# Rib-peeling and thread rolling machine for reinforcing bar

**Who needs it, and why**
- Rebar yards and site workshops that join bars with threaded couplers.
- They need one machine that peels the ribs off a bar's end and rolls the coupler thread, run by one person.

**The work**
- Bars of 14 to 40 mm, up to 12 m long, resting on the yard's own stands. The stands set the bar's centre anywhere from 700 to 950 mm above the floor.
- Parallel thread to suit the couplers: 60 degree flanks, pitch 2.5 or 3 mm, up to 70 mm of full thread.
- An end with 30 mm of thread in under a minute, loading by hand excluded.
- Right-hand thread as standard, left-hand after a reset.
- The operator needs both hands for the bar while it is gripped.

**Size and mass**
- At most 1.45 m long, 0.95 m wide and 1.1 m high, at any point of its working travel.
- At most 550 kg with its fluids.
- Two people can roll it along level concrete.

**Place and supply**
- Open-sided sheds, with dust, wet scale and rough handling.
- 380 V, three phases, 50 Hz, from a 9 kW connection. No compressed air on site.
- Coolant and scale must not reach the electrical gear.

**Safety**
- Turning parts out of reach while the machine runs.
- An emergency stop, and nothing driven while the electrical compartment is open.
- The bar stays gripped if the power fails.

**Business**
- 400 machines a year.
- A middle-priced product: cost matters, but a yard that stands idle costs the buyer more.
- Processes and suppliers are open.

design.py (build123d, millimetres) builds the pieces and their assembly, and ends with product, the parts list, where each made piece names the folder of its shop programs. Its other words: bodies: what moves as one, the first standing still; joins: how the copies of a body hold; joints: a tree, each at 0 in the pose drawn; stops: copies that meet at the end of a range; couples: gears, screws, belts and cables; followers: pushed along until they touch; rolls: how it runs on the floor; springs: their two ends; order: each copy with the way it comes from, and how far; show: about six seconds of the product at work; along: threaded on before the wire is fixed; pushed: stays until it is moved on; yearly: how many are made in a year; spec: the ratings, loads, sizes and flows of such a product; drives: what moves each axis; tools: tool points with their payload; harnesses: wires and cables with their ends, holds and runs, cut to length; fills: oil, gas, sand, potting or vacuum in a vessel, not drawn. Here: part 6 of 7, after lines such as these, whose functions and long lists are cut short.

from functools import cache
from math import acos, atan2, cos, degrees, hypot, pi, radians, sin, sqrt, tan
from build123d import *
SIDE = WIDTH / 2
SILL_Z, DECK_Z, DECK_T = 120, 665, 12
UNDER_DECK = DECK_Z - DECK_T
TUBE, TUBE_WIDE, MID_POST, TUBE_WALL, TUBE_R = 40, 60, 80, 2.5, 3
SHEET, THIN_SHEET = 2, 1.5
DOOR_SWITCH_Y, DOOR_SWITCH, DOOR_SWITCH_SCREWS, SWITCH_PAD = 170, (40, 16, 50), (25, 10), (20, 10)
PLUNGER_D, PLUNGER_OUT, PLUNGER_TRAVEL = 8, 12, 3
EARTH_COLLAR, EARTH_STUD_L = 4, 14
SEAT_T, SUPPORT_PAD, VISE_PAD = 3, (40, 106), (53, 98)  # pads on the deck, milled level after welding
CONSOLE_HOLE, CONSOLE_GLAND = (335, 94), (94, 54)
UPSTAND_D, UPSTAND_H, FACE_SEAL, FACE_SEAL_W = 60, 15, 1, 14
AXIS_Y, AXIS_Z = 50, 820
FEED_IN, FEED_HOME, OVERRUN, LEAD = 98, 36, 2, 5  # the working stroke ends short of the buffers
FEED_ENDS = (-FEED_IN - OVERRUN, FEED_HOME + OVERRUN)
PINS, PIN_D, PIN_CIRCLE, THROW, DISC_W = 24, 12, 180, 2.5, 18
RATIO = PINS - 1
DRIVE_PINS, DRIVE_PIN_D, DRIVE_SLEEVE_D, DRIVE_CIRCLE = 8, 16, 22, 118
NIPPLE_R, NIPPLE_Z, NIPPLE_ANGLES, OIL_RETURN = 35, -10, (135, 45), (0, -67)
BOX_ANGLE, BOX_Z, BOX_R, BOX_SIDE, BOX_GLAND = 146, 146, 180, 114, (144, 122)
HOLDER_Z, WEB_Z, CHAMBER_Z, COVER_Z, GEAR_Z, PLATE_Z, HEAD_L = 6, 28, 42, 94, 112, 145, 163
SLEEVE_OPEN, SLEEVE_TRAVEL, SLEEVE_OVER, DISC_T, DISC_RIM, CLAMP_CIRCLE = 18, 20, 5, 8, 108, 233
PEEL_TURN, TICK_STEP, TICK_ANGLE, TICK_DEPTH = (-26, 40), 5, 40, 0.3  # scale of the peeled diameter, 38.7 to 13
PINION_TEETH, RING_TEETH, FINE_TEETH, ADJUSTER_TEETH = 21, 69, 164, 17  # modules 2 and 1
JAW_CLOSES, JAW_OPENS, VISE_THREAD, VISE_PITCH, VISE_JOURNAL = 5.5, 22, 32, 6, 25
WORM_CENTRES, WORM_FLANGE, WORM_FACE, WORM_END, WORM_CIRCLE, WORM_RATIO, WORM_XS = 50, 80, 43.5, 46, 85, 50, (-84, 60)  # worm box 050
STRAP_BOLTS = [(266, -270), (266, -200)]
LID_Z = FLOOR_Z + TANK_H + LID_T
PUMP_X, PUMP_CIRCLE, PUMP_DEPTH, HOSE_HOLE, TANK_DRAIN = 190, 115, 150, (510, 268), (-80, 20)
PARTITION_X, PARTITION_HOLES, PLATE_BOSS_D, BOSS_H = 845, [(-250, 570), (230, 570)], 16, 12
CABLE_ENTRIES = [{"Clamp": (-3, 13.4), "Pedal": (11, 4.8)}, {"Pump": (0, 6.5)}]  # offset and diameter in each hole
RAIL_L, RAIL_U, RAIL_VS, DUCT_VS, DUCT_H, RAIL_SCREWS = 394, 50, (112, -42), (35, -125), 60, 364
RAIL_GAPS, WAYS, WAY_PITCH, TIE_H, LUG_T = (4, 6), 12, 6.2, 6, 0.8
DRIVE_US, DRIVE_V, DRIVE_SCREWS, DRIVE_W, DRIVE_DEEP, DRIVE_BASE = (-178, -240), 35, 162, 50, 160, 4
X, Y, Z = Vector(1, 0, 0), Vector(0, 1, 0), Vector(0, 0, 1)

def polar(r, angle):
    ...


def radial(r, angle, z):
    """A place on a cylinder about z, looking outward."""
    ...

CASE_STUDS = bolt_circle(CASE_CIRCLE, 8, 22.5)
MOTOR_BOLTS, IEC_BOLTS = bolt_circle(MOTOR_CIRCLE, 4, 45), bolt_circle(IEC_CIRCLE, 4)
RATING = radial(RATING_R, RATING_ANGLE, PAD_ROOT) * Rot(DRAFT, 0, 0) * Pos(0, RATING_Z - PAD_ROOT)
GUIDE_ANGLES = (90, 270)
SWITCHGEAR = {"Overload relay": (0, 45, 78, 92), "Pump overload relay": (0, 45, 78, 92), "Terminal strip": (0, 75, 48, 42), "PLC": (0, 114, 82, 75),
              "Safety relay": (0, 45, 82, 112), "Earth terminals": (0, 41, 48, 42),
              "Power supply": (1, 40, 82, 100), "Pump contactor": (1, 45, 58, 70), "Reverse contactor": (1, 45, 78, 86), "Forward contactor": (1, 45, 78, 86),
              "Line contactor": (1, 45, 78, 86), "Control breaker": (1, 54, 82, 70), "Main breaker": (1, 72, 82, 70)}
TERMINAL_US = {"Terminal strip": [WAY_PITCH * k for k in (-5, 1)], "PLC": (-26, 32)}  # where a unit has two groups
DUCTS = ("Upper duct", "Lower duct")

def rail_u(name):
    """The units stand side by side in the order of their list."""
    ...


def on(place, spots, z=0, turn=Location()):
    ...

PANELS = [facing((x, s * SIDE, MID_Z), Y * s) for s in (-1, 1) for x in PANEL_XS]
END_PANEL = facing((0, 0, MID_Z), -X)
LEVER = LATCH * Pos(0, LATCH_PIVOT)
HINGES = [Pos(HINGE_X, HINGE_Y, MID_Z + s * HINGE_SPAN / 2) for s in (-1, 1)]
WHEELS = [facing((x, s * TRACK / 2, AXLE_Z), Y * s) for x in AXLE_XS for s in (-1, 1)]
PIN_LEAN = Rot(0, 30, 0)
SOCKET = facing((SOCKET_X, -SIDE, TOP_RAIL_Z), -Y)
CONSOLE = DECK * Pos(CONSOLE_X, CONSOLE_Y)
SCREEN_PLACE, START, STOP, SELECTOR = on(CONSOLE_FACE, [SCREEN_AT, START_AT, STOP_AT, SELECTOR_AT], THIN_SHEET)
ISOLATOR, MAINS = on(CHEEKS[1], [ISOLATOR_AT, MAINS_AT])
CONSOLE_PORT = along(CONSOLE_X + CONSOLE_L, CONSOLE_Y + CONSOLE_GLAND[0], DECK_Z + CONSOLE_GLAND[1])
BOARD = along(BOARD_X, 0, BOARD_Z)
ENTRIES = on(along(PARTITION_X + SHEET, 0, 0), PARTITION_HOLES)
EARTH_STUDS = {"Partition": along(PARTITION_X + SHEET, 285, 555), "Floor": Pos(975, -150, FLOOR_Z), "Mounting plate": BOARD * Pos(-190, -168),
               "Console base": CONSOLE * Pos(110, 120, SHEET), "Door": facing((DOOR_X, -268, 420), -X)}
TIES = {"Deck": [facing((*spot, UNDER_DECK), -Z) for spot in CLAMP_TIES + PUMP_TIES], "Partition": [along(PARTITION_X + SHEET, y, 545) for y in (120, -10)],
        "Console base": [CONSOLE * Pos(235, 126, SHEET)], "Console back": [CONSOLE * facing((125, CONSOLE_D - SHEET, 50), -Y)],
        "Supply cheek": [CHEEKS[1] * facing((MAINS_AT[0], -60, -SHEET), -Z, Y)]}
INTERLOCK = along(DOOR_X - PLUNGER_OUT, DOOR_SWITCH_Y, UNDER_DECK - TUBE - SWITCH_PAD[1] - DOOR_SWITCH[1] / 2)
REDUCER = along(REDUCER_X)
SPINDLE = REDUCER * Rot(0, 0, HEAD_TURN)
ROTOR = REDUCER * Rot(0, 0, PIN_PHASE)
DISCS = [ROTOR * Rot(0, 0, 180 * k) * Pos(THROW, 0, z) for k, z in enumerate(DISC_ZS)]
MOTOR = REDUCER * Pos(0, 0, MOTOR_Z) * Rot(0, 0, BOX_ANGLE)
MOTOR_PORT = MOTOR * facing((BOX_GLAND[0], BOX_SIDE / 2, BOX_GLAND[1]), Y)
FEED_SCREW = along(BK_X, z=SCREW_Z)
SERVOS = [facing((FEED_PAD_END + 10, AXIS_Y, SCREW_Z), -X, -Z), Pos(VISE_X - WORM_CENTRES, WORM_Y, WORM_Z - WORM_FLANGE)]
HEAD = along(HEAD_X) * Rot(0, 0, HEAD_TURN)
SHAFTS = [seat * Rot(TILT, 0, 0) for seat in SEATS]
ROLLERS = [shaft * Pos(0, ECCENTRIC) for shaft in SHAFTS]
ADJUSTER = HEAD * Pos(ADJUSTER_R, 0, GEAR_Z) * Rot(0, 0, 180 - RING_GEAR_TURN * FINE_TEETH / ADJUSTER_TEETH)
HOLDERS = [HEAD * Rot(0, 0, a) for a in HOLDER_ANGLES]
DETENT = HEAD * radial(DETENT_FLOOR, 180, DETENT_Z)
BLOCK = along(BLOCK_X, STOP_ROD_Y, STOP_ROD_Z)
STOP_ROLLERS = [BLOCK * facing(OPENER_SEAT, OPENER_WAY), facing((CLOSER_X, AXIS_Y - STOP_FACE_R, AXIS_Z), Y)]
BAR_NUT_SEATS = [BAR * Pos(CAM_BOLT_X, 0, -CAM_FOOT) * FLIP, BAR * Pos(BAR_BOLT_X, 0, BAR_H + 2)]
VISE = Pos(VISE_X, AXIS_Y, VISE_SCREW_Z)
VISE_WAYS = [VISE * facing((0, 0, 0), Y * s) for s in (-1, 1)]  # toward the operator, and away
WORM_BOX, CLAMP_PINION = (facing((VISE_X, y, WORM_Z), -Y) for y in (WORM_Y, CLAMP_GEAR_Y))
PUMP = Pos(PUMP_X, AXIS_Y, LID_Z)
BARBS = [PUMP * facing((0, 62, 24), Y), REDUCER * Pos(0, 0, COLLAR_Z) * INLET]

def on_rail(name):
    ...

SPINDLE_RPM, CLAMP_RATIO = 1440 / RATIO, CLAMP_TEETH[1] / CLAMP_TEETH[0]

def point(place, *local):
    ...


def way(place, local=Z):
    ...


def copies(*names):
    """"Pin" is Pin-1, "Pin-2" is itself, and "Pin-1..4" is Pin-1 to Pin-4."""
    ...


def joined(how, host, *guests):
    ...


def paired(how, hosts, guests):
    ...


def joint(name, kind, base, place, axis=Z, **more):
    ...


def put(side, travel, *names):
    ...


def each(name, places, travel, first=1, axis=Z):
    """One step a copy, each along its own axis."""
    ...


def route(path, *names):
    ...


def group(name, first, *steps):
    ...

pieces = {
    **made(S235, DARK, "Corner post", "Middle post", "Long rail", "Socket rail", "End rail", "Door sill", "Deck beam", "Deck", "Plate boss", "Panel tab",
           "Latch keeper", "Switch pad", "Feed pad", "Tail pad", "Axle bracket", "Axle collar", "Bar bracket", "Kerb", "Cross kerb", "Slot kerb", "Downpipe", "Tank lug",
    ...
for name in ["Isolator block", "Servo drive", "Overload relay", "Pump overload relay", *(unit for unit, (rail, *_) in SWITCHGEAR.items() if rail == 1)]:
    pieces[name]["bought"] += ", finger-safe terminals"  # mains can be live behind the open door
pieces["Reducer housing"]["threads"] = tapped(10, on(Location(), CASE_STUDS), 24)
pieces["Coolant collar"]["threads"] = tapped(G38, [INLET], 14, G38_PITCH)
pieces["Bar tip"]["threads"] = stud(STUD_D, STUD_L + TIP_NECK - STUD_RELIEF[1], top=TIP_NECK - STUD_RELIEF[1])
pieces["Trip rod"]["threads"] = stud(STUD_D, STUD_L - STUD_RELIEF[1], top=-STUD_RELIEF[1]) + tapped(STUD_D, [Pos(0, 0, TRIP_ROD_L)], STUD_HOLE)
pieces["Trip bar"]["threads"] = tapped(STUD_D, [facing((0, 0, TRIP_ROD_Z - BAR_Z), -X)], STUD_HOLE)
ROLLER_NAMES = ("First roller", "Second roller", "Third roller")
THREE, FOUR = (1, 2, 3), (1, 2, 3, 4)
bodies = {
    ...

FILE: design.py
    "feed": copies("Reducer housing", "Pin ring", "Motor adapter", "Case stud-1..8", "Case nut-1..8", f"Ring pin-1..{PINS}", "Disc spacer", "Front bearing outer", "Rear bearing outer",
                   "Input bearing outer", "Input seal", "Output seal", "Nose cap", "Nose cap screw-1..6", "Coolant collar", "Collar screw-1..3", "Collar seal-1..2",
                   "Hose barb-2", "Filler plug", "Drain plug", "Sight glass", "Eye bolt-1..2", "Motor case", "Motor bolt-1..4", "Gland-3", "Guide bush-1..4", "Wiper-1..4",
                   "Grease nipple-1..2", "Nut bracket", "Nut bracket screw-1..3", "Buffer-1..4", "Ball nut", "Ball nut screw-1..6", "Trip bar", "Bar ramp", "Bar tip",
                   "Tip nut", "Trip cam", "Bar washer-1..2", "Cam bolt", "Bar bolt", "Bar nut-1..2", "Bar screw-1..2", "Bar bracket", "Bracket bolt-1..2", "Case O-ring-1..2",
                   "Cap O-ring", "Slot cover", "Slot cover screw-1..2", "Grease nipple-5", "Rating plate", "Trip rod", "Motor plate", "Bar lock washer-1..2",
                   "Case washer-1..8", "Motor washer-1..4"),
    "feed screw": copies("Ball screw", "Fixed support ring", "Feed lock nut", "Coupling", "Servo shaft-1", "Servo key-1"),
    "spindle": copies("Output shaft", f"Drive pin-1..{DRIVE_PINS}", f"Pin sleeve-1..{DRIVE_PINS}", "Front bearing inner", "Rear bearing inner", "Pilot bearing outer",
                      "Seal sleeve", "Hub", "Hub key-1..2", "Hub dowel-1..2", "End washer", "End screw", "Flange plate", "Hub screw-1..6", "Rear cover", "Support sleeve", "Head screw-1..6",
                      "Head dowel-1..2", "Front cover", "Front cover screw-1..3", "Eccentric sleeve-1..6", "Notch screw-1..6", "Lock ring", "Lock screw-1..3", "Front plate",
                      "Spring pin-1..4", "Front plate screw-1..4", "Guide screw-1..2", "Detent spring", "Holder spring-1..4", "Sleeve O-ring", "Rear cover screw-1..3"),

    "rotor": copies("Input shaft", "Double eccentric", "Eccentric key", "Eccentric bearing-1..2", "Pilot bearing inner", "Input bearing inner", "Motor shaft", "Motor key"),
    **{f"cycloid {k}": [f"Cycloid disc-{k}"] for k in (1, 2)},
    "adjuster": copies("Adjusting gear"),
    "ring gear": copies("Ring gear"),
    **{f"eccentric {k}": copies(f"Eccentric shaft-{k}", f"Pinion-{k}", f"Pinion key-{2 * k - 1}..{2 * k}", f"Circlip-{k}", f"Needle cage-{2 * k - 1}..{2 * k}",
                                f"Roller washer-{2 * k - 1}..{2 * k}") for k in THREE},
    **{f"roller {k}": copies(name) for k, name in zip(THREE, ROLLER_NAMES)},
    "sleeve": copies("Sliding sleeve", "Clamp ring", "Clamp ring screw-1..4"),
    "peel setting": copies("Cam disc"),
    "detent": copies("Detent ball"),
    **{f"blade {k}": [f"Blade holder-{k}", f"Blade-{k}", f"Blade screw-{k}"] for k in FOUR},
    "stop block": copies("Stop block", "Roller stud-1"),
    "opening roller": ["Stop roller-1"],
    "closing roller": ["Stop roller-2"],
    "vise screw": copies("Vise screw", "Clamp wheel", "Clamp wheel washer", "Clamp wheel bolt"),
    "clamp pinion": copies("Clamp pinion", "Worm wheel", "Worm key", "Worm circlip"),
    "worm": copies("Worm", "Servo shaft-2", "Servo key-2"),
    "near jaw": copies("Near carrier", "Jaw-1", "Jaw screw-1..2", "Right-hand nut", "Vise nut screw-1..4"),
    "far jaw": copies("Far carrier", "Jaw-2", "Jaw screw-3..4", "Left-hand nut", "Vise nut screw-5..8"),
    "door": copies("Door", "Door stiffener-1..2", "Door seal", "Hinge socket-1..2", "Door pull", "Latch body", "Latch screw-1..2", "Earth stud-5", "Earth nut-5"),
    "latch": copies("Latch lever", "Latch cam", "Latch cam washer", "Latch cam screw"),
    "door switch": copies("Door plunger"),
    **{f"wheel {k}": [f"Wheel-{k}"] for k in FOUR},
    "stop button": copies("Stop mushroom"),
    "start button": copies("Start plunger"),
    "selector": copies("Selector knob"),
    "isolator": copies("Isolator knob"),
}

JAW_TURN = 360 / VISE_PITCH  # degrees of the screw for a millimetre of each jaw
joints = [
    joint("feed", "slide", "frame", REDUCER, range=list(FEED_ENDS)),
    joint("feed screw", "hinge", "frame", FEED_SCREW),
    joint("spindle", "hinge", "feed", REDUCER, -Z),
    joint("rotor", "hinge", "feed", REDUCER, -Z),
    *[joint(f"cycloid {k}", "hinge", "rotor", at, -Z) for k, at in enumerate(DISCS, 1)],
    joint("adjuster", "hinge", "spindle", ADJUSTER, holds_by=["Lock ring-1", "Ring gear-1"]),
    joint("ring gear", "hinge", "spindle", HEAD * Pos(0, 0, GEAR_Z)),
    *[joint(f"eccentric {k}", "hinge", "spindle", at) for k, at in enumerate(SHAFTS, 1)],
    *[joint(f"roller {k}", "hinge", f"eccentric {k}", at) for k, at in enumerate(ROLLERS, 1)],  # turned by the bar on which they roll
    joint("stop block", "hinge", "frame", BLOCK, -Z, range=[0, 21]),
    joint("opening roller", "hinge", "stop block", STOP_ROLLERS[0]),
    joint("closing roller", "hinge", "frame", STOP_ROLLERS[1]),
    joint("sleeve", "slide", "spindle", HEAD, range=[-SLEEVE_OVER, SLEEVE_TRAVEL], holds_by=["Detent ball-1", "Sliding sleeve-1"]),
    joint("peel setting", "hinge", "sleeve", HEAD, range=list(PEEL_TURN), holds_by=["Clamp ring-1", "Cam disc-1"]),
    joint("detent", "slide", "spindle", DETENT, range=[-1.5, 0]),
    *[joint(f"blade {k}", "slide", "spindle", at, X, range=[-7.6, 9.4]) for k, at in enumerate(HOLDERS, 1)],
    joint("vise screw", "hinge", "frame", VISE_WAYS[0], range=[-JAW_OPENS * JAW_TURN, JAW_CLOSES * JAW_TURN]),
    joint("clamp pinion", "hinge", "frame", CLAMP_PINION),
    joint("worm", "hinge", "frame", SERVOS[1]),
    *[joint(name, "slide", "frame", at, range=[-JAW_CLOSES, JAW_OPENS]) for name, at in zip(("near jaw", "far jaw"), VISE_WAYS)],
    joint("door", "hinge", "frame", HINGES[0], -Z, range=[0, 195], after={"latch": 90}, lifts_off=True),
    joint("latch", "hinge", "door", LEVER, -Z, range=[0, 90]),
    joint("door switch", "slide", "frame", INTERLOCK, range=[0, PLUNGER_TRAVEL]),
    *[joint(f"wheel {k}", "hinge", "frame", Pos(at.position), Y) for k, at in enumerate(WHEELS, 1)],
    joint("stop button", "slide", "frame", STOP, -Z, range=[0, 4]),
    joint("start button", "slide", "frame", START, -Z, range=[0, 2]),
    joint("selector", "hinge", "frame", SELECTOR, -Z, range=[0, 90]),
    joint("isolator", "hinge", "frame", ISOLATOR, range=[0, 90]),
]

couples = [
    {"follows": "feed screw", "drive": "feed", "ratio": -360 / LEAD, "between": ["Ball screw-1", "Ball nut-1"], "unit": True},
    # the rotor drives: its eccentrics roll the discs on the ring pins, and the discs turn the spindle by the pin sleeves; counted from the spindle
    {"follows": "rotor", "drive": "spindle", "ratio": -RATIO, "between": ["Cycloid disc-1", "Pin sleeve-1"]},
    *[{"follows": f"cycloid {k}", "drive": "spindle", "ratio": PINS, "between": [f"Cycloid disc-{k}", "Pin sleeve-1"]} for k in (1, 2)],
    {"follows": "ring gear", "drive": "adjuster", "ratio": -ADJUSTER_TEETH / FINE_TEETH, "between": ["Ring gear-1", "Adjusting gear-1"]},
    *[{"follows": f"eccentric {k}", "drive": "ring gear", "ratio": RING_TEETH / PINION_TEETH, "between": [f"Pinion-{k}", "Ring gear-1"]} for k in THREE],
    {"follows": "clamp pinion", "drive": "vise screw", "ratio": -CLAMP_RATIO, "between": ["Clamp pinion-1", "Clamp wheel-1"]},
    {"follows": "worm", "drive": "clamp pinion", "ratio": WORM_RATIO, "between": ["Worm-1", "Worm wheel-1"], "unit": True},
    {"follows": "near jaw", "drive": "vise screw", "ratio": -1 / JAW_TURN, "between": ["Right-hand nut-1", "Vise screw-1"]},
    {"follows": "far jaw", "drive": "vise screw", "ratio": -1 / JAW_TURN, "between": ["Left-hand nut-1", "Vise screw-1"], "left": True},
]

joins = [
    # the frame, MIG welded
    *joined("weld", "Floor", "End rail-1", "Door sill", "Long rail-1..2", "Partition"),
    *joined("weld", "Corner post-1", "End rail-1..2", "Long rail-1", "Socket rail"),
    *joined("weld", "Corner post-2", "End rail-1..2", "Long rail-2..3"),
    *joined("weld", "Corner post-3", "Door sill", "End rail-3", "Long rail-1", "Socket rail", "Hinge pin-1..2"),
    *joined("weld", "Corner post-4", "Door sill", "End rail-3", "Long rail-2..3", "Latch keeper"),
    *joined("weld", "Long rail-1", "Middle post-1", "Axle bracket-1", "Axle bracket-3", *(f"Panel tab-{k}" for k in (1, 3, 5, 7))),
    *joined("weld", "Socket rail", "Middle post-1", *(f"Panel tab-{k}" for k in (2, 4, 6, 8))),
    *joined("weld", "Long rail-2", "Middle post-2", "Axle bracket-2", "Axle bracket-4", *(f"Panel tab-{k}" for k in (9, 11, 13, 15))),
    *joined("weld", "Long rail-3", "Middle post-2", *(f"Panel tab-{k}" for k in (10, 12, 14, 16))),
    *joined("weld", "End rail-1", "Panel tab-17", "Panel tab-19"),
    *joined("weld", "End rail-2", "Panel tab-18", "Panel tab-20", "Deck beam-1..2"),
    *joined("weld", "End rail-3", "Deck beam-1..2", "Switch pad", "Door strip-2"),
    *joined("weld", "Door sill", "Door strip-1", "Plate boss-5"),
    *joined("weld", "Deck", "Socket rail", "Long rail-3", "End rail-2..3", "Deck beam-1..2", "Feed pad", "Tail pad", "Kerb-1..2", "Slot kerb", "Chip tray", "Tray end-1..2",
            "Panel tab-21..24", "Cross kerb-1..2", "Support pad-1..4", "Vise pad-1..2", "Drive pad-1..2", "Upstand"),
    *joined("weld", "Chip tray", "Tray end-1..2", "Downpipe"),
    *joined("weld", "Partition", "Plate boss-1..4", "Socket rail", "Long rail-1..3", "Deck", "Deck beam-1..2", "Cheek", "Supply cheek"),
    *joined("weld", "Cheek", "Long rail-1", "Socket rail", "Corner post-3", "Panel tab-7..8"),
    *joined("weld", "Supply cheek", "Long rail-2..3", "Corner post-4", "Panel tab-13..14"),
    *joined("weld", "Axle-1", "Axle bracket-1..2"),
    *joined("weld", "Axle-2", "Axle bracket-3..4"),
    # sheet work, TIG welded
    *joined("weld", "Door", "Door stiffener-1..2", "Hinge socket-1..2"),
    *joined("weld", "Console base", "Console back", "Console end", "Console gland end"),
    *joined("weld", "Console back", "Console end", "Console gland end"),
    *joined("weld", "Drive cover", "Drive cover front"),
    *joined("weld", "Tank drain end", "Tank", "Tank lug-1", "Drain socket"),
    *joined("weld", "Tank end", "Tank", "Tank lug-2"),
    *joined("weld", "Tank", "Tank weir"),
    *joined("weld", "Trip bar", "Bar ramp"),
    *[[f"Earth stud-{k}", *copies(host), "weld"] for k, host in enumerate(EARTH_STUDS, 1)],  # by the stud gun
    *joined("press", "Console base", "Face nut-1..3"),
    *joined("press", "Console back", "Face nut-4..6"),
    *paired("press", "Corner post-1..4", "Post plug-1..4"),
    *joined("press", "Floor", "Tank nut-1..2"),
    *joined("press", "Tank", "Tank nut-3..6"),
    *joined("press", "Tank lid", "Pump nut-1..4"),
    *joined("press", "Mounting plate", "Switchgear nut-1..12"),
    *joined("glue", "Door", "Door seal"),
    *joined("glue", "Console face", "Face seal"),
    *joined("glue", "Feed motor mount", "Mount seal"),
    *joined("glue", "Reducer housing", "Rating plate"),
    *[[f"Tie mount-{k}", f"{host}-1", "glue"] for k, host in enumerate((host for host in TIES for _ in TIES[host]), 1)],
    *[[f"Duct lid-{k}", f"{name}-1", "snap"] for k, name in enumerate(DUCTS, 1)],
    *joined("snap", "Isolator", "Isolator block"),
    *joined("snap", "Door", "Door pull"),
    *joined("snap", "Deck", "Grommet-1..2"),
    *joined("snap", "Partition", "Near grommet", "Far grommet"),
    *joined("clamp", "Touch screen", "Screen clamp-1..2"),
    *[[f"{name}-1", f"DIN rail-{rail + 1}", "snap"] for name, (rail, *_) in SWITCHGEAR.items()],
    # bearings, bushes, seals and pins
    *joined("press", "Reducer housing", "Guide bush-1..4", "Wiper-1..4"),
    *joined("press", "Output shaft", f"Drive pin-1..{DRIVE_PINS}", "Front bearing inner", "Rear bearing inner", "Hub"),
    *joined("press", "Hub", "Hub dowel-1..2"),
    *joined("press", "Input shaft", "Pilot bearing inner", "Input bearing inner"),
    *joined("press", "Double eccentric", "Eccentric bearing-1..2"),
    *joined("press", "Motor adapter", "Input seal"),
    *joined("press", "Nose cap", "Output seal"),
    *joined("press", "Coolant collar", "Collar seal-1..2"),
    *joined("press", "Support sleeve", "Head dowel-1..2"),
    *joined("press", "Deck", "Vise dowel-1..2"),
    *joined("press", "Worm box mount", "Needle cup"),
    *joined("press", "Front plate", "Spring pin-1..4"),
    *paired("press", "Vise end plate-1..2", "Vise bush-1..2"),
    *paired("snap", "Eccentric shaft-1..3", "Circlip-1..3"),
    *joined("snap", "Clamp pinion", "Worm circlip"),
    *joined("clamp", "Ball screw", "Coupling"),
    *joined("clamp", "Servo shaft-1", "Coupling"),
]

PANEL_WAYS = [way(at) for at in [*PANELS, END_PANEL]]
FACE_OUT, FACE_IN = way(START), way(START, -Z)
frame_steps = [
    {"put": ["Floor-1"]}, put(-Z, 10, "Tank nut-1..2"), put(Z, 10, "Earth stud-2"), put(-X, 50, "End rail-1"), put(X, 50, "Door sill"),
    put(-Y, 50, "Long rail-1"), put(Y, 50, "Long rail-2"), put(Z, 80, "Corner post-1..4", "Middle post-1..2"),
    group("partition", "Partition", put(X, 20, "Plate boss-1..4", "Earth stud-1")), put(Z, 520, "@partition"),
    put(Z, 80, "Socket rail", "Long rail-3", "End rail-2..3"), put(Z, 60, "Deck beam-1..2"), put(-Y, 20, "Cheek"), put(Y, 20, "Supply cheek"),
    group("tray", "Chip tray", put(Z, 60, "Tray end-1..2"), put(-Z, 20, "Downpipe")),
    group("deck", "Deck", put(-Z, 20, "@tray"), put(-Z, 20, "Feed pad", "Tail pad", "Drive pad-1..2", "Panel tab-21..24"),
          put(Z, 20, "Kerb-1..2", "Cross kerb-1..2", "Slot kerb", "Support pad-1..4", "Vise pad-1..2", "Upstand")), put(Z, 340, "@deck"),
    *[put(out, 20, f"Panel tab-{4 * k + 1}..{4 * k + 4}") for k, out in enumerate(PANEL_WAYS)],
    put(X, 30, "Latch keeper", "Hinge pin-1..2", "Door strip-1..2", "Plate boss-5"), put(-Z, 20, "Switch pad", "Axle bracket-1..4"), put(Y, 920, "Axle-1..2"), put(-Z, 20, "Post plug-1..4"),
    *each("Axle collar", WHEELS, 110), *each("Wheel", WHEELS, 80), *each("Wheel washer", WHEELS, 30), put(way(PIN_LEAN), 45, "Split pin-1..4"),
    put(Z, 35, "Grommet-1..2"), put(X, 230, "Near grommet", "Far grommet"), route([-Z * 80, -Y * 200], "Cable bar"), put(Z, 10, "Cable bar washer-1..2"),
    put(Z, 30, "Cable bar bolt-1..2"), route([-Z * 150, -X * 780], "Tie mount-1..8"), put(X, 230, "Tie mount-9..10"),
]
# the pads are milled on the welded frame; rod and screw supports line up on them as the carriage is run from end to end, and are then tightened
reducer_steps = [
    group("output", "Output shaft", put(X, 30, f"Drive pin-1..{DRIVE_PINS}"), put(-X, 210, "Rear bearing inner", "Rear bearing outer")),
    group("eccentric", "Double eccentric", put(-X, 30, "Eccentric bearing-1"), put(X, 30, "Eccentric bearing-2")),
    group("input", "Input shaft", put(way(ROTOR, Y), 20, "Eccentric key"), put(-X, 70, "@eccentric"), put(-X, 20, "Pilot bearing inner", "Pilot bearing outer"),
          put(X, 150, "Cycloid disc-2"), put(X, 120, "Input bearing inner", "Input bearing outer")),
    group("cap", "Nose cap", put(-X, 20, "Output seal"), put(X, 10, "Cap O-ring")),
    group("seal sleeve", "Seal sleeve", put(X, 20, "Sleeve O-ring")),
    group("pin ring", "Pin ring", put(-X, 10, "Case O-ring-1"), put(X, 10, "Case O-ring-2")),
    group("adapter", "Motor adapter", put(X, 100, "Input seal")),
    group("collar", "Coolant collar", put(-X, 20, "Collar seal-1"), put(X, 20, "Collar seal-2"), put(Y, 20, "Hose barb-2")),
    group("carriage", "Reducer housing",
          put(-X, 70, "Guide bush-1", "Guide bush-3"), put(X, 70, "Guide bush-2", "Guide bush-4"), put(-X, 20, "Wiper-1", "Wiper-3"), put(X, 20, "Wiper-2", "Wiper-4"),
          *[put(way(REDUCER, Vector(polar(1, a))), 10, f"Grease nipple-{k}") for k, a in enumerate(NIPPLE_ANGLES, 1)],
          put(X, 240, "@output"), put(-X, 130, "Front bearing inner", "Front bearing outer"), put(-X, 110, "@seal sleeve"), put(-X, 110, "@cap"),
          put(-X, 40, "Nose cap screw-1..6"), put(X, 60, "Case stud-1..8"), put(X, 100, "@pin ring"), put(X, 60, f"Ring pin-1..{PINS}"), put(X, 60, "Cycloid disc-1"), put(X, 40, "Disc spacer"),
          put(X, 110, "@input"), put(X, 80, f"Pin sleeve-1..{DRIVE_PINS}"),
          put(X, 130, "@adapter"), *[route([X * 15, Vector(way(REDUCER, Vector(spot)))], f"{name}-{k}") for k, spot in enumerate(CASE_STUDS, 1) for name in ("Case washer", "Case nut")],
          put(Z, 20, "Filler plug", "Eye bolt-1"), put(-Y, 15, "Sight glass"), put(way(REDUCER * RATING), 10, "Rating plate"),
          put(X, 440, "Guide rod-1..2"), put(-X, 50, "Stop post", "Rod support-1"), put(X, 50, "Rod support-2..3")),
    put(Z, 20, "Slot cover"), put(Z, 120, "@carriage"), put(Z, 200, "Support screw-1..8"), put(Y, 15, "Post set screw"), put(Z, 20, "Rod set screw-1..3"),
    group("feed screw", "Nut bracket", put(-X, 15, "Buffer-1..2"), put(X, 15, "Buffer-3..4"), put(-X, 175, "Ball screw", "Ball nut"), put(-X, 25, "Ball nut screw-1..6"),
          put(X, 85, "Fixed support", "Fixed support ring"), put(-X, 20, "Tail support"), put(X, 50, "Feed lock nut"), put(X, 30, "Coupling"), put(-Z, 10, "Grease nipple-5")),
    route([-Z * 190, -Y * 120, -X * 860], "@feed screw"), route([-Z * 90, X * 100, -Y * 450], "Screw support bolt-1..2"),
    route([-Z * 90, -Y * 450], "Screw support bolt-3..6"), put(-X, 50, "Nut bracket screw-1..3", "Slot cover screw-1..2"), put(-Z, 15, "Drain plug"),
    route([X * 80, -Z * 100, X * 200], "Feed motor mount"), route([-Z * 100, -Y * 450], "Feed mount screw-1..2"),
    route([X * 20, -Z * 100, X * 220], "Mount seal"),
    *[group(f"servo {k}", (f"Servo case-{k}", f"Servo shaft-{k}"), put(way(at, X), 40, f"Servo key-{k}")) for k, at in enumerate(SERVOS, 1)],
    route([X * 38, -Z * 100, X * 220], "@servo 1"), route([X * 135, -Z * 110, X * 100], "Servo screw-1..4"),
    route([-Z * 130, -Y * 120, -X * 860], "Screw guard"), route([-Y * 12, -Z * 120, -Y * 400], "Guard bolt-1..2"), route([Y * 12, -Z * 120, Y * 300], "Guard bolt-3..4"),
    group("hub", "Hub", put(-X, 20, "Hub dowel-1..2")), put(way(SPINDLE, X), 15, "Hub key-1"), put(way(SPINDLE, -X), 15, "Hub key-2"),
    put(-X, 90, "@collar"), put(-X, 70, "Collar screw-1..3"), put(-X, 90, "@hub"), put(-X, 10, "End washer"), put(-X, 40, "End screw"),
    put(-X, 20, "Flange plate"), put(-X, 40, "Hub screw-1..6"),
    group("motor", ("Motor case", "Motor plate", "Motor shaft"), put(way(ROTOR, Y), 15, "Motor key"), put(way(MOTOR, -Y), 20, "Eye bolt-2"), put(way(MOTOR_PORT), 15, "Gland-3")),
    put(X, 70, "@motor"),
    *[route([X * 31, Vector(0, y, z) / 16, Vector(0, y, abs(z))], f"{name}-{k}") for k, (y, z) in enumerate(MOTOR_BOLTS, 1) for name in ("Motor washer", "Motor bolt")],
]
# the screws of hub, head, clamp wheel, nut bracket and bar bracket go in with medium threadlocker, but for the lock and clamp ring screws, which are settings
head_steps = [
    group("front cover", "Front cover", put(X, 10, "Notch screw-4..6")),
    group("front plate", "Front plate", put(X, 10, "Spring pin-1..4")),
    *[group(f"holder {k}", f"Blade holder-{k}", put(way(at, -Y), 20, f"Blade-{k}"), put(way(at, -Y), 25, f"Blade screw-{k}")) for k, at in enumerate(HOLDERS, 1)],
    group("head", "Rear cover", put(-X, 20, "Eccentric sleeve-1..3"), put(-X, 15, "Notch screw-1..3"), *each("Eccentric shaft", SHAFTS, 50, axis=-Z),
          *[route([Vector(way(at, X)) * 6 * s, X * 40], f"Pinion key-{2 * k - (s > 0)}") for k, at in enumerate(SHAFTS, 1) for s in (1, -1)],
          *each("Pinion", SHAFTS, 40), *each("Circlip", SHAFTS, 25), put(X, 40, "Ring gear"), put(X, 50, "Adjusting gear"), put(X, 20, "Lock ring"),
          put(-X, 20, "Head dowel-1"), put(-X, 70, "Support sleeve"), put(X, 70, "Rear cover screw-1..3"), put(-X, 20, "Head dowel-2"),
          *[put(way(at, -Z), 70, name) for k, at in enumerate(SHAFTS, 1) for name in
            (f"Roller washer-{2 * k - 1}", f"Needle cage-{2 * k - 1}", f"Needle cage-{2 * k}", ROLLER_NAMES[k - 1], f"Roller washer-{2 * k}", f"Eccentric sleeve-{k + 3}")],
          put(-X, 20, "@front cover"), put(-X, 40, "Front cover screw-1..3"), *[put(-X, 30, f"@holder {k}") for k in FOUR], put(-X, 20, "Holder spring-1..4"),
          put(-X, 20, "@front plate"), put(-X, 20, "Front plate screw-1..4"), put(way(DETENT), 40, "Detent spring"), put(way(DETENT), 15, "Detent ball"),
          {**put(-X, 140, "Sliding sleeve"), "aside": {"Detent ball-1": way(DETENT, -Z * 1.2)}},
          *each("Guide screw", [HEAD * radial(0, a, 0) for a in GUIDE_ANGLES], 30),
          put(-X, 15, "Cam disc"), put(-X, 15, "Clamp ring"), put(-X, 25, "Clamp ring screw-1..4")),
    put(Y, 30, "Roller stud-2", "Stop roller-2"), put(-X, 200, "@head"),
    *[route([X * out, Y * side * 100 + Z * 35, Z * 250], screws) for out, side, screws in
      ((82, 1, "Head screw-1..3"), (82, -1, "Head screw-4..6"), (38, 1, "Lock screw-1"), (38, -1, "Lock screw-2..3"))],
    group("stop block", "Stop block", put(way(STOP_ROLLERS[0]), 30, "Roller stud-1", "Stop roller-1")),
    group("stop rod", "Stop rod", put(X, 250, "@stop block"), put(X, 230, "Block spring")), put(-X, 180, "@stop rod"), put(Z, 50, "Stop rod set screw"),
    route([Z * (SEAT_T + 0.5), -X * 300], "Splash wall"), route([Z * 15, X * 30, Y * 70, Z * 250], "Wall screw-1"),
    route([Z * 15, Y * 70, Z * 250], "Wall screw-3"), put(Z, 150, "Wall screw-2", "Wall screw-4"),
]
trip_steps = [
    group("bar tip", "Bar tip", put(X, 60, "Tip nut")),
    group("trip bar", "Trip bar", put(Z, 10, "Bar ramp"), put(-X, 25, "Trip rod"), put(-X, 25, "@bar tip"), put(-Z, 30, "Trip cam", "Bar bracket"),
          put(Z, 10, "Bar washer-1..2"), put(Z, 50, "Cam bolt"), put(-Z, 55, "Bar bolt", "Bar screw-1..2"),
          *each("Bar lock washer", BAR_NUT_SEATS, 20), *each("Bar nut", BAR_NUT_SEATS, 20)),
    put(-Y, 60, "@trip bar"), put(-Y, 25, "Bracket bolt-1..2"),
]
vise_steps = [
    group("near carrier", "Near carrier", put(-Y, 80, "Right-hand nut"), put(-Y, 20, "Vise nut screw-1..4")),
    group("far carrier", "Far carrier", put(Y, 80, "Left-hand nut"), put(Y, 20, "Vise nut screw-5..8")),
    group("carriers", "Vise screw", {**route([-Y * 90, -Y * 160], "@near carrier"), "lead": VISE_PITCH, "at": point(VISE)},
          {**route([Y * 90, Y * 60], "@far carrier"), "lead": -VISE_PITCH, "at": point(VISE)}),
    *[group(f"end plate {k}", f"Vise end plate-{k}", put(way(at, -Z), 25, f"Vise bush-{k}")) for k, at in enumerate(VISE_WAYS, 1)],
    group("clamp drive", "Worm box mount", put(Y, 50, "Needle cup"), put(Y, 150, "Clamp pinion"), put(X, 15, "Worm key"), put(-Y, 100, "Worm box", "Worm wheel", "Worm"),
          put(-Y, 10, "Worm circlip"), put(Y, 50, "Worm box screw-1..4")),
    group("vise", "Vise body", put(-X, 10, "Grease nipple-3..4"), put(-Y, 290, "@carriers"), put(-Y, 130, "@end plate 1"), put(Y, 30, "@end plate 2"), put(-Y, 40, "End plate screw-1..4"),
          put(Y, 40, "End plate screw-5..8"), put(-Y, 30, "Clamp wheel"), put(-Y, 10, "Clamp wheel washer"), put(-Y, 25, "Clamp wheel bolt"),
          put(Z, 55, "Jaw-1"), put(Z, 55, "Jaw-2"), put(Z, 65, "Jaw screw-1..4")),
    put(Z, 20, "Vise dowel-1..2"), put(Z, 30, "@vise"), put(Z, 40, "Vise bolt-1..4"),
    route([-Z * 130, -X * 220], "@clamp drive"), route([-Z * 100, -Y * 260], "Worm mount screw-1..2"),
    route([-Z * 50, -X * 150], "@servo 2"), route([-Z * 150, -X * 150], "Servo screw-5..8"),
    group("drive cover", "Drive cover", put(-Y, 10, "Drive cover front")), put(Z, 150, "@drive cover"), put(Z, 15, "Cover screw-1..3"),
]
coolant_steps = [
    group("lid", "Tank lid", put(-Z, 10, "Pump nut-1..4")),
    group("pump", "Pump", put(-Z, 15, "Suction strainer")),
    group("tank", "Tank", put(-Z, 180, "Tank nut-3..6"), put(Z, 180, "Tank weir"), put(Z, 180, "Tank end", "Tank drain end"), put(Z, 180, "Tank lug-1..2"),
          put(-X, 10, "Drain socket"), put(-X, 15, "Tank plug"), put(Z, 10, "@lid"), put(Z, 15, "Tank screw-3..6"),
          put(Z, 175, "@pump"), put(Z, 15, "Pump screw-1..4"), put(Y, 15, "Hose barb-1")),
    route([Z * 10, -X * 520], "@tank"), route([Z * 40, -X * 120], "Tank screw-1"), route([Z * 40, X * 150, Y * 320], "Tank screw-2"),
]
control_steps = [
    put(Y, 70, "Isolator", "Isolator knob"), put(Y, 15, "Gland-2"), route([-Y * 90, X * 180], "Switch nut-3", "Gland nut-2"), route([-Y * 90, X * 200], "Isolator block", "Tie mount-13"),
    group("switchgear", "Mounting plate", put(-X, 10, "Switchgear nut-1..12"), put(X, 10, "Earth stud-3"), put(X, 10, "DIN rail-1..2", *DUCTS, "Servo drive-1..2"), put(X, 12, "Switchgear screw-1..12"),
          put(X, 15, *SWITCHGEAR), put(X, 15, "Earth nut-3", "Duct lid-1..2")),
    put(X, 260, "@switchgear"), put(X, 15, "Mounting plate screw-1..4"), put(X, 80, "Door switch", "Door plunger"), route([-Z * 35, X * 60], "Door switch screw-1..2"),
    put(-Y, 60, "Pedal socket"), route([Y * 15, -Z * 70, -Y * 100], "Socket nut"), put(X, 10, "Earth washer"), put(X, 15, "Earth bolt"),
    group("console back", "Console back", put(FACE_IN, 5, "Face nut-4..6")),
    group("console", "Console base", put(FACE_IN, 5, "Face nut-1..3"), put(Z, 10, "Earth stud-4"), put(Y, 10, "@console back"), put(-X, 10, "Console end"),
          put(X, 10, "Console gland end"), put(X, 15, "Gland-1"), route([-X * 15, Vector(FACE_OUT) * 100], "Gland nut-1"), route([Z * 15, Vector(FACE_OUT) * 160], "Tie mount-11..12")),
    route([Z * (UPSTAND_H + 3), -Y * 200], "@console"), put(Z, 15, "Console screw-1..4"), route([Z * 15, Vector(FACE_OUT) * 160], "Earth nut-4"),
    group("console face", "Console face", put(FACE_OUT, 40, "Touch screen", "Screen glass"), put(X, 8, "Screen clamp-1"), put(-X, 8, "Screen clamp-2"),
          put(FACE_OUT, 60, "Stop switch", "Stop mushroom"), put(FACE_OUT, 60, "Selector switch", "Selector knob"), put(FACE_OUT, 40, "Start switch", "Start plunger"),
          put(FACE_IN, 55, "Switch nut-1..2", "Start switch nut"), put(FACE_IN, 60, "Face seal")),
    put(FACE_OUT, 60, "@console face"), put(FACE_OUT, 15, "Face screw-1..6"),
    put(-Y, 10, "Side panel-1..2"), put(Y, 30, "Side panel-3", "Supply panel"), put(-X, 10, "End panel"),
    *[put(out, 12, f"Panel screw-{4 * k + 1}..{4 * k + 4}") for k, out in enumerate(PANEL_WAYS)],
    group("door", "Door", put(-X, 10, "Door stiffener-1..2", "Earth stud-5"), put(-Y, 10, "Hinge socket-1..2"), put(-X, 25, "Door seal"), put(X, 25, "Door pull"),
          put(X, 30, "Latch body", "Latch lever"), put(-X, 10, "Latch screw-1..2"), put(-X, 10, "Latch cam"), put(-X, 10, "Latch cam washer"), put(-X, 12, "Latch cam screw", "Earth nut-5")),
    put(X, 230, "Earth nut-1"), route([Z * 20, X * 150], "Earth nut-2"), route([Z * 25, X * 40], "@door"),
]

# Supply: 380 V 50 Hz, three phases, neutral and earth, 20 A, through Gland-2 and the isolator to the main breaker. From it:
#   spindle motor 5.5 kW, 11.6 A: line contactor, forward or reverse contactor, overload relay, cable 4 x 2.5 in conduit
#   coolant pump 40 W, 0.2 A: control breaker, pump contactor, pump overload relay, cable 4 x 0.75
#   feed and clamp servos 220 V 750 W, 4 A each: control breaker, a drive each, cable 4 x 0.75 and a screened encoder cable
#   24 V 2.5 A from the power supply: PLC, touch screen (with RS-485) and the safety relay
#   the stop button and the door switch each open two channels of the safety relay, which drops the line contactor, the other coils and both channels of each drive's torque off
#   the relay comes back only when the start button is pressed and the mirror contacts show the spindle's three contactors open; pedal or screen then starts a cycle
#   both overload relays break the coils' supply, and the forward and reverse contactors each break the other's coil
#   PLC inputs: safety relay, selector, pedal socket, both overload relays, and each drive's ready and torque reached; the spindle starts only on the clamp's torque reached
#   the PLC reads both absolute encoders from the drives over a second RS-485 line, so there are no home switches
#   from the rollers' first bite until they have run off again the feed drive is in torque mode: it only makes up for friction, and the thread draws the carriage at its own pitch
#   earth: from the earth terminals to frame, mounting plate, door, console, drives and motors
#   losses of about 70 W warm the closed compartment by 11 K, so it has no fan
MOTOR_LOOP = [[1022, -135, 816], [1073, -170, 794], [1131, -198, 763], [1170, -215, 725], [1180, -222, 685], [1151, -226, 656], [1105, -224, 657], [1060, -220, 683]]
DECK_PORT = CONSOLE * Pos(*CONSOLE_HOLE)
DRIVES = on(BOARD, [(u, DRIVE_V) for u in DRIVE_US])
PHASES = {"L1": "brown", "L2": "black", "L3": "grey", "N": "blue"}
BOND = "4 mm2 green-yellow flex"
SIGNAL = "0.5 mm2 blue 600 V"  # insulated for the mains wires beside it
STOP_LOOPS, DOOR_LOOPS = ("S11", "S12", "S21", "S22"), ("S31", "S32", "S41", "S42")
SERVO_AXES = ("Feed", "Clamp")
ENCODER_CORES = {"5V": ("brown", 0.2), "0V": ("white", 0.2), "data A": ("green", 0.02), "data B": ("yellow", 0.02)}


def wire_end(on, by, place, at, out, row=X, **more):
    return {"on": copies(on)[0], "by": by, "at": point(place, *at), "out": way(place, out), "row": way(place, row), **more}


def clamps(unit, side, pitch, deep=14, u=0, by="ferrule"):
    """A row of terminals on the upper (1) or lower (-1) side of a unit on a rail."""
    return wire_end(unit, by, on_rail(unit), (u, side * SWITCHGEAR[unit][2] / 2, deep), Y * side, pitch=pitch)


def ways(side, first, last):
    """The machine's cables come to the strip from above, the panel's wires from below."""
    return clamps("Terminal strip", side, WAY_PITCH, 20, WAY_PITCH * (first + last - WAYS - 1) / 2)


def drive_socket(k, by, side, deep):
    return wire_end(f"Servo drive-{k}", by, DRIVES[k - 1], (0, side * (DRIVE_SCREWS / 2 - 6), deep), Y * side, keyed="coding pins")


def lug(host, out):
    stud_at = EARTH_STUDS[host]
    return {"on": f"Earth stud-{list(EARTH_STUDS).index(host) + 1}", "by": "ring M6", "at": point(stud_at, 0, 0, EARTH_COLLAR), "out": list(out), "row": way(stud_at)}


def fork(at, along):
    return {"at": list(at), "along": list(along)}


def ties(d, *numbers):
    mounts = sum(TIES.values(), [])
    return {f"tie{k}": {"tie": f"Tie mount-{k}", "at": point(mounts[k - 1], 0, 0, TIE_H + d / 2), "along": way(mounts[k - 1], X)} for k in numbers}


def entry(name):
    k = next(k for k, cables in enumerate(CABLE_ENTRIES) if name in cables)
    return {"entry": {"by": ("Near grommet-1", "Far grommet-1")[k], "at": point(ENTRIES[k], CABLE_ENTRIES[k][name][0], 0, -SHEET / 2), "along": list(X)}}


def chain(net, size, amps, *pins):
    return [[net, a, b, size, amps] for a, b in zip(pins, pins[1:])]


def poles(stage, count, size, amps, *ends):
    """The phases, and the neutral as the fourth, from unit to unit."""
    return [wire for pin, (pole, colour) in enumerate(list(PHASES.items())[:count], 1) for wire in chain(f"{stage} {pole}", f"{size} mm2 {colour}", amps, *(f"{e}.{pin}" for e in ends))]


def cores(*nets):
    return [[net, str(pin), str(pin), colour, amps] for pin, (net, colour, amps) in enumerate(nets, 1)]


def motor_cores(name, amps):
    return cores(*((f"{name} {pole}", colour, amps) for pole, colour in list(PHASES.items())[:3]), ("PE", "green-yellow", 0))


def loom(name, inside, deep, stations, wires):
    """Single wires in a duct; those of each station's ends leave the bundle there, and are dressed square to their terminals."""
    v = DUCT_VS[DUCTS.index(inside)]
    runs = [{"via": [f"at{a}", abs(b - a), f"at{b}"], "in": f"{inside}-1"} for a, b in zip(stations, list(stations)[1:])]
    for u, ends in stations.items():
        for key, to in ends.items():
            start, corner = (Vector(point(BOARD, across, v, deep)) for across in (u, to["at"][1]))
            runs.append({"via": [f"at{u}", round((corner - start).length + (corner - Vector(to["at"])).length) - 10, list(corner), key], "dressed": True})
    return {"name": name, "after": "PLC-1", "ends": {key: to for ends in stations.values() for key, to in ends.items()}, "runs": runs, "wires": wires,
            "holds": {f"at{u}": fork(point(BOARD, u, v, deep), Y) for u in stations}}


def servo_harness(k, name, holds, runs):
    """Motor and encoder cable, from the servo's leads to the plugs on top of its drive."""
    lead = lambda *at: wire_end(f"Servo case-{k}", "lead", SERVOS[k - 1], at, X, Z)
    return {"name": name, "after": "Mounting plate screw-1", "holds": holds, "runs": runs,
            "ends": {"motor": lead(14, -47, -78), "encoder": lead(11, -44, -108), "output": drive_socket(k, "pluggable 5.08 4", 1, 90), "feedback": drive_socket(k, "D-sub 9", 1, 130)},
            "cables": [{"kind": "4x0.75 flex cable", "d": 6.5, "from": "output", "to": "motor", "cores": motor_cores(name, 4)},
                       {"kind": "4x0.25 screened cable", "d": 5.2, "from": "feedback", "to": "encoder", "cores": cores(*((f"{name} encoder {net}", *core) for net, core in ENCODER_CORES.items()))}]}


def command_cable(name):
    signals = {"pulse": "green", "direction": "yellow", "enable": "grey", "torque mode": "pink", "ready": "blue", "torque reached": "red"}
    return {"kind": "10x0.14 screened cable, twisted pairs", "d": 6.2, "from": f"{name} axis", "to": f"{name} drive",
            "cores": cores(("+24V", "brown", 0.05), ("0V", "white", 0.1), *((f"{name} {net}", colour, 0.02) for net, colour in signals.items()),
                           ("Drive bus A", "black", 0.02), ("Drive bus B", "violet", 0.02))}


def torque_off_cable(name):
    return {"kind": "3x0.25 screened cable", "d": 4.8, "from": f"{name} relay", "to": f"{name} drive",
            "cores": cores(("Torque off 1", "brown", 0.03), ("Torque off 2", "green", 0.03), ("0V", "white", 0.06))}


def motor_ends(relay, earth_way, jacket, along):
    """Where a motor cable's jacket ends, its phases go to the overload relay and its earth core to the strip."""
    return {"jacket": {"by": "strip", "at": list(jacket), "along": list(along)}, "relay": clamps(relay, 1, 12, 45), "strip": ways(1, earth_way, earth_way)}


def motor_tails(name, size, amps):
    return poles(name, 3, size, amps, "jacket", "relay") + chain("PE", f"{size} mm2 green-yellow", 0, "jacket.4", "strip.1")


def links(amps, *wires):
    return [[net, a, b, SIGNAL, amps] for net, a, b in wires]


# the door's bond hangs free, so that it can be opened
harnesses = [
    {"name": "Mains", "after": "Supply panel-1",
     "ends": {"site": {"by": "open", "at": point(MAINS, 0, 0, 70), "out": way(MAINS, -Z)}, "jacket": {"by": "strip", "at": point(MAINS, 0, 0, -22), "along": way(MAINS, -Z)},
              "switch": wire_end("Isolator block", "ferrule", ISOLATOR, (0, -30, -24), -Y, pitch=12), "earth": clamps("Earth terminals", 1, 8, 20, 16)},
     "holds": {"gland": {"by": "Gland-2", "at": point(MAINS, 0, 0, 3), "along": way(MAINS, -Z)}, **ties(10.8, 13)},
     "runs": [["site", 67, "gland", 25, "jacket"], {"via": ["jacket", 150, point(MAINS, 0, 30, -56), "tie13", 128, "switch"], "cover": "sleeve"}, ["jacket", 410, point(MAINS, -45, 120, -70), point(MAINS, -45, 280, -80), "earth"]],
     "cables": [{"kind": "5x4 rubber flex cable", "d": 18, "from": "site", "to": "jacket", "cores": cores(*((f"Mains {pole}", colour, 16) for pole, colour in PHASES.items()), ("PE", "green-yellow", 0))}],
     "wires": poles("Mains", 4, 4, 16, "jacket", "switch") + chain("PE", BOND, 0, "jacket.5", "earth.1")},
    {"name": "Isolator", "after": "Mounting plate screw-1", "wires": poles("Switched", 4, 4, 16, "switch", "breaker"),
     "ends": {"switch": wire_end("Isolator block", "ferrule", ISOLATOR, (0, -30, -48), -Y, pitch=12), "breaker": clamps("Main breaker", -1, 18, 40)},
     "runs": [{"via": ["switch", 330, *(point(BOARD, u, DUCT_VS[1], 44) for u in (SIDE - 50, rail_u("Main breaker"))), "breaker"], "dressed": True, "cover": "ties"}]},
    loom("Power", "Upper duct", 20, {
        170: {"main": clamps("Main breaker", 1, 18), "control": clamps("Control breaker", 1, 13), "earth": clamps("Earth terminals", -1, 8, u=-4)},
        52: {"line": clamps("Line contactor", 1, 12), "forward": clamps("Forward contactor", 1, 12)},
        -4: {"reverse": clamps("Reverse contactor", 1, 12), "strip": ways(-1, 1, 2)},
        -98: {"overload": clamps("Overload relay", -1, 12), "pump": clamps("Pump contactor", 1, 10), "pump overload": clamps("Pump overload relay", -1, 12)}},
        poles("Fused", 4, 4, 16, "main", "control") + poles("Fused", 3, 4, 11.6, "control", "line") + poles("Turning", 3, 2.5, 11.6, "forward", "overload")
        + [[f"Turning L{k}", f"reverse.{4 - k}", f"forward.{k}", f"2.5 mm2 {PHASES[f'L{k}']}", 11.6] for k in THREE] + poles("Pumping", 3, 0.75, 0.2, "pump", "pump overload")
        + chain("PE", BOND, 0, "earth.1", "strip.1") + chain("PE", "1.5 mm2 green-yellow", 0, "earth.2", "strip.2")),
    loom("Branches", "Lower duct", 20, {
        105: {"control": clamps("Control breaker", -1, 13), "line": clamps("Line contactor", -1, 12)},
        1: {"forward": clamps("Forward contactor", -1, 12), "reverse": clamps("Reverse contactor", -1, 12)},
        -100: {"pump": clamps("Pump contactor", -1, 10), "supply": clamps("Power supply", -1, 7)},
        -152: {"feed": drive_socket(1, "pluggable 5.08 3", -1, 40), "clamp": drive_socket(2, "pluggable 5.08 3", -1, 40), "earth": lug("Mounting plate", Z)}},
        poles("Safe", 3, 2.5, 11.6, "line", "forward", "reverse") + poles("Branch", 3, 0.75, 0.6, "control", "pump")
        + chain("Branch L1", "1.5 mm2 brown", 4, "control.1", "feed.1") + chain("Branch L2", "1.5 mm2 black", 4, "control.2", "clamp.1")
        + chain("Branch L3", "0.75 mm2 grey", 0.4, "pump.3", "supply.1") + chain("Branch N", "1.5 mm2 blue", 4, "control.4", "supply.2", "feed.2", "clamp.2")
        + chain("PE", "1.5 mm2 green-yellow", 0, "earth.1", "clamp.3", "feed.3", "supply.3")),

    loom("Control", "Upper duct", 44, {
        148: {"relay": clamps("Safety relay", -1, 5, 34), "reset": clamps("Safety relay", -1, 5, 46), "outputs": clamps("PLC", -1, 7, 40, TERMINAL_US["PLC"][1])},
        46: {"inputs": clamps("PLC", -1, 7, 40, TERMINAL_US["PLC"][0]), "line": clamps("Line contactor", 1, 10, 42), "forward": clamps("Forward contactor", 1, 7, 42)},
        -46: {"strip": ways(-1, 3, 12), "reverse": clamps("Reverse contactor", 1, 7, 42)},
        -99: {"pump overload": clamps("Pump overload relay", -1, 10, 42), "pump": clamps("Pump contactor", 1, 20, 42), "overload": clamps("Overload relay", -1, 10, 42),
              "supply": clamps("Power supply", 1, 7, 42)}},
        chain("+24V", SIGNAL, 1, "supply.1", "inputs.1", "relay.1") + chain("+24V", SIGNAL, 1, "supply.2", "overload.3", "pump overload.3", "strip.5", "relay.7", "strip.9")
        + chain("0V", SIGNAL, 1, "supply.3", "inputs.2", "relay.2") + chain("0V", SIGNAL, 0.8, "supply.4", "pump.2", "reverse.2", "forward.2", "line.2")
        + links(0.05, *((net, f"relay.{k + 2}", f"strip.{k}") for k, net in enumerate(STOP_LOOPS, 1)))
        + links(0.05, ("Start", "strip.6", "reverse.5"), ("Reverse open", "reverse.6", "forward.5"), ("Forward open", "forward.6", "line.3"), ("Reset", "line.4", "reset.2"))
        + links(0.5, ("Safe 24V", "relay.8", "overload.1"), ("Spindle cool", "overload.2", "pump overload.1"), ("Coil 24V", "pump overload.2", "outputs.1"))
        + links(0.25, ("Coil line", "reset.1", "line.1"), ("Forward", "outputs.2", "reverse.3"), ("Coil forward", "reverse.4", "forward.1"),
                ("Reverse", "outputs.3", "forward.3"), ("Coil reverse", "forward.4", "reverse.1"), ("Coil pump", "outputs.4", "pump.1"))
        + links(0.01, ("Safe", "reset.3", "inputs.3"), ("Auto", "strip.7", "inputs.4"), ("Pedal", "strip.10", "inputs.5"), ("Spindle trip", "overload.4", "inputs.6"),
                ("Pump trip", "pump overload.4", "inputs.7"))),
    {"name": "Commands", "after": "PLC-1", "cables": [command_cable(name) for name in SERVO_AXES],
     "ends": {**{f"{name} axis": clamps("PLC", 1, 3.5, 24 + 12 * k, -36) for k, name in enumerate(SERVO_AXES, 1)},
              **{f"{name} drive": drive_socket(k, "pluggable 3.81 10", 1, 58) for k, name in enumerate(SERVO_AXES, 1)}},
     "holds": {"join": fork((918, -25, 578), -Y), "fork": fork((918, -128, 570), -Y)},
     "runs": [["Feed axis", 115, "join"], ["Clamp axis", 115, "join"], {"via": ["join", 105, "fork"], "cover": "ties"}, ["fork", 120, "Feed drive"], ["fork", 170, "Clamp drive"]]},
    {"name": "Torque off", "after": "PLC-1", "cables": [torque_off_cable(name) for name in SERVO_AXES],
     "ends": {**{f"{name} relay": clamps("Safety relay", 1, 5, 16, 20 * k - 30) for k, name in enumerate(SERVO_AXES, 1)},
              **{f"{name} drive": drive_socket(k, "pluggable 3.81 3", 1, 20) for k, name in enumerate(SERVO_AXES, 1)}},
     "holds": {"join": fork((872, 110, 550), -Y), "fork": fork((872, -120, 545), -Y)},
     "runs": [["Feed relay", 78, "join"], ["Clamp relay", 100, "join"], {"via": ["join", 232, "fork"], "cover": "ties"}, ["fork", 105, "Feed drive"], ["fork", 160, "Clamp drive"]]},
    servo_harness(1, "Feed", {"join": fork((940, 30, 540), -Y), "fork": fork((960, -70, 555), -Y)},
                  [["motor", 100, "join"], ["encoder", 100, "join"], {"via": ["join", 110, "fork"], "cover": "ties"}, ["fork", 155, "output"], ["fork", 150, "feedback"]]),
    servo_harness(2, "Clamp", {"bar": {"tie": "Cable bar-1", "at": [STRAP_BOLTS[0][0], -235, UNDER_DECK - 16], "along": list(X)}, **ties(13.4, 1, 2, 3, 4, 5), **entry("Clamp"),
                               "fork": fork((PARTITION_X + 45, *PARTITION_HOLES[0]), X)},
                  [["motor", 205, "tie1"], ["encoder", 235, "tie1"], {"via": ["tie1", 49, "bar", 126, "tie2", 121, "tie3", 121, "tie4", 121, "tie5", 130, "entry", 44, "fork"], "cover": "spiral"},
                   ["fork", 125, "output"], ["fork", 145, "feedback"]]),
    {"name": "Spindle motor", "after": "Console screw-1",
     "ends": {"motor": {"on": "Motor case-1", "by": "screw", "at": point(MOTOR_PORT, 0, 0, 7 - BOX_SIDE), "out": way(MOTOR_PORT), "row": list(X), "pitch": 12},
              **motor_ends("Overload relay", 1, (900, -150, 590), (0, 0.8, -0.6))},
     "holds": {"box": {"by": "Gland-3", "at": point(MOTOR_PORT, 0, 0, 3), "along": way(MOTOR_PORT)},
               "console": {"by": "Gland-1", "at": point(CONSOLE_PORT, 0, 0, 3), "along": list(-X)}},
     "runs": [["motor", 112, "box"], {"via": ["box", 520, *MOTOR_LOOP, "console"], "cover": "conduit 12"},
              ["console", 215, point(DECK_PORT, 7, 0, UPSTAND_H), point(DECK_PORT, 7, 0, -20), "jacket"], ["jacket", 95, "relay"], ["jacket", 160, "strip"]],
     "wires": motor_tails("Spindle", 2.5, 11.6),
     "cables": [{"kind": "4x2.5 flex cable", "d": 9.6, "from": "jacket", "to": "motor", "cores": motor_cores("Spindle", 11.6)}]},
    {"name": "Pump", "after": "Mounting plate screw-1", "holds": ties(6.6, 6, 7, 8, 9, 10) | entry("Pump"), "wires": motor_tails("Pump", 0.75, 0.2),
     "ends": {"pump": wire_end("Pump", "lead", PUMP, (75, 0, 102), X, Y), **motor_ends("Pump overload relay", 2, (857, -40, 545), -Y)},
     "runs": [["pump", 390, [330, 190, 520], "tie6", 147, "tie7", 147, "tie8", 143, "entry", 140, "tie9", 132, "tie10", 30, "jacket"], ["jacket", 90, "relay"], ["jacket", 75, "strip"]],
     "cables": [{"kind": "4x0.75 flex cable", "d": 6.5, "from": "jacket", "to": "pump", "cores": motor_cores("Pump", 0.2)}]},
    {"name": "Buttons", "after": "Console screw-1",
     "ends": {"strip": ways(1, 3, 10), "stop": wire_end("Stop switch", "screw", STOP, (0, 0, -50), -Z, pitch=4), "selector": wire_end("Selector switch", "screw", SELECTOR, (0, 0, -50), -Z, pitch=8),
              "start": wire_end("Start switch", "screw", START, (0, 0, -32), -Z, pitch=6), "earth": lug("Console base", X)},
     "holds": {**ties(10.7, 11), **ties(7.4, 12), "fork": fork(point(CONSOLE, 180, 120, 20), -X)},
     "runs": [{"via": ["strip", 430, point(DECK_PORT, -4, 8, -40), point(DECK_PORT, -4, 8, UPSTAND_H), "tie11", 58, "fork"], "cover": "spiral"},
              ["fork", 63, "earth"], ["fork", 150, "selector"], ["fork", 70, "tie12"], ["tie12", 125, "stop"], ["tie12", 140, "start"]],
     "wires": [[net, f"strip.{k}", f"stop.{k}", SIGNAL, 0.05] for k, net in enumerate(STOP_LOOPS, 1)] + chain("+24V", SIGNAL, 0.02, "strip.5", "selector.1", "start.1")
     + chain("Start", SIGNAL, 0.01, "strip.6", "start.2") + chain("Auto", SIGNAL, 0.01, "strip.7", "selector.2") + chain("PE", "2.5 mm2 green-yellow", 0, "strip.8", "earth.1")},
    {"name": "Screen", "after": "Console screw-1",
     "ends": {"plc": clamps("PLC", 1, 3.5, 18, -42), "screen": wire_end("Touch screen", "pluggable 3.81 4", SCREEN_PLACE, (-60, -25, -30), -Z)},
     "runs": [["plc", 530, point(DECK_PORT, -6, -6, -40), point(DECK_PORT, -6, -6, UPSTAND_H), "screen"]],
     "cables": [{"kind": "4x0.25 screened cable", "d": 5.2, "from": "plc", "to": "screen",
                 "cores": cores(("+24V", "brown", 0.25), ("0V", "white", 0.25), ("RS485 A", "green", 0.02), ("RS485 B", "yellow", 0.02))}]},
    {"name": "Pedal", "after": "Socket nut-1", "ends": {"socket": wire_end("Pedal socket", "solder", SOCKET, (0, 0, -TUBE - 10), -Z, pitch=6), "strip": ways(1, 11, 12)},
     "holds": entry("Pedal"), "runs": [["socket", 115, "entry", 340, "strip"]],
     "cables": [{"kind": "2x0.5 flex cable", "d": 4.8, "from": "strip", "to": "socket", "cores": cores(("+24V", "brown", 0.01), ("Pedal", "blue", 0.01))}]},
    {"name": "Door switch", "after": "Door switch screw-1", "runs": [["switch", 125, "relay"]],
     "ends": {"switch": wire_end("Door switch", "lead", INTERLOCK, (0, 0, -DOOR_SWITCH[2]), -Z), "relay": clamps("Safety relay", 1, 5, 60)},
     "cables": [{"kind": "4x0.5 flex cable", "d": 5.8, "from": "relay", "to": "switch", "cores": cores(*((net, colour, 0.05) for net, colour in zip(DOOR_LOOPS, PHASES.values())))}]},
    {"name": "Frame bond", "after": "Mounting plate screw-1", "ends": {"bar": clamps("Earth terminals", 1, 8, 20), "frame": lug("Partition", -Y)},
     "runs": [["bar", 105, "frame"]], "wires": chain("PE", BOND, 0, "bar.1", "frame.1")},
    {"name": "Door bond", "after": "Door-1", "ends": {"frame": lug("Floor", -Y), "door": lug("Door", -Z)}, "runs": [["frame", 345, [1000, -275, 240], "door"]], "wires": chain("PE", BOND, 0, "frame.1", "door.1")},
    {"name": "Coolant", "after": "Tank screw-2",
     "ends": {name: {"on": f"Hose barb-{k}", "by": "fitting", "at": point(at, 0, 0, 22), "out": way(at)} for k, (name, at) in enumerate(zip(("pump", "collar"), BARBS), 1)},
     "runs": [["pump", 1005, [PUMP_X + 80, HOSE_HOLE[1], LID_Z + 40], [*HOSE_HOLE, UNDER_DECK - 80], [*HOSE_HOLE, DECK_Z + 80], [HOSE_HOLE[0], HOSE_HOLE[1] - 50, AXIS_Z + 10], "collar"]],
     "cables": [{"kind": "PU hose 12x8", "d": 12, "from": "pump", "to": "collar"}]},
]

product = {
    "name": "CNC rebar rib-peeling and thread rolling machine",
    "yearly": 400,
    "pieces": pieces,
    "bodies": bodies,
    "joins": joins,
    "joints": joints,
    "couples": couples,
    "harnesses": harnesses,
    "stops": [
        {"joint": "feed", "at": FEED_ENDS[0], "between": ["Buffer-1", "Deck-1"]},
        {"joint": "feed", "at": FEED_ENDS[1], "between": ["Buffer-3", "Deck-1"]},
        {"joint": "sleeve", "at": -SLEEVE_OVER, "between": ["Sliding sleeve-1", "Guide screw-1"]},
        {"joint": "sleeve", "at": SLEEVE_TRAVEL, "between": ["Sliding sleeve-1", "Flange plate-1"]},
        {"joint": "door", "at": 0, "between": ["Door seal-1", "Corner post-4"]},
    ],
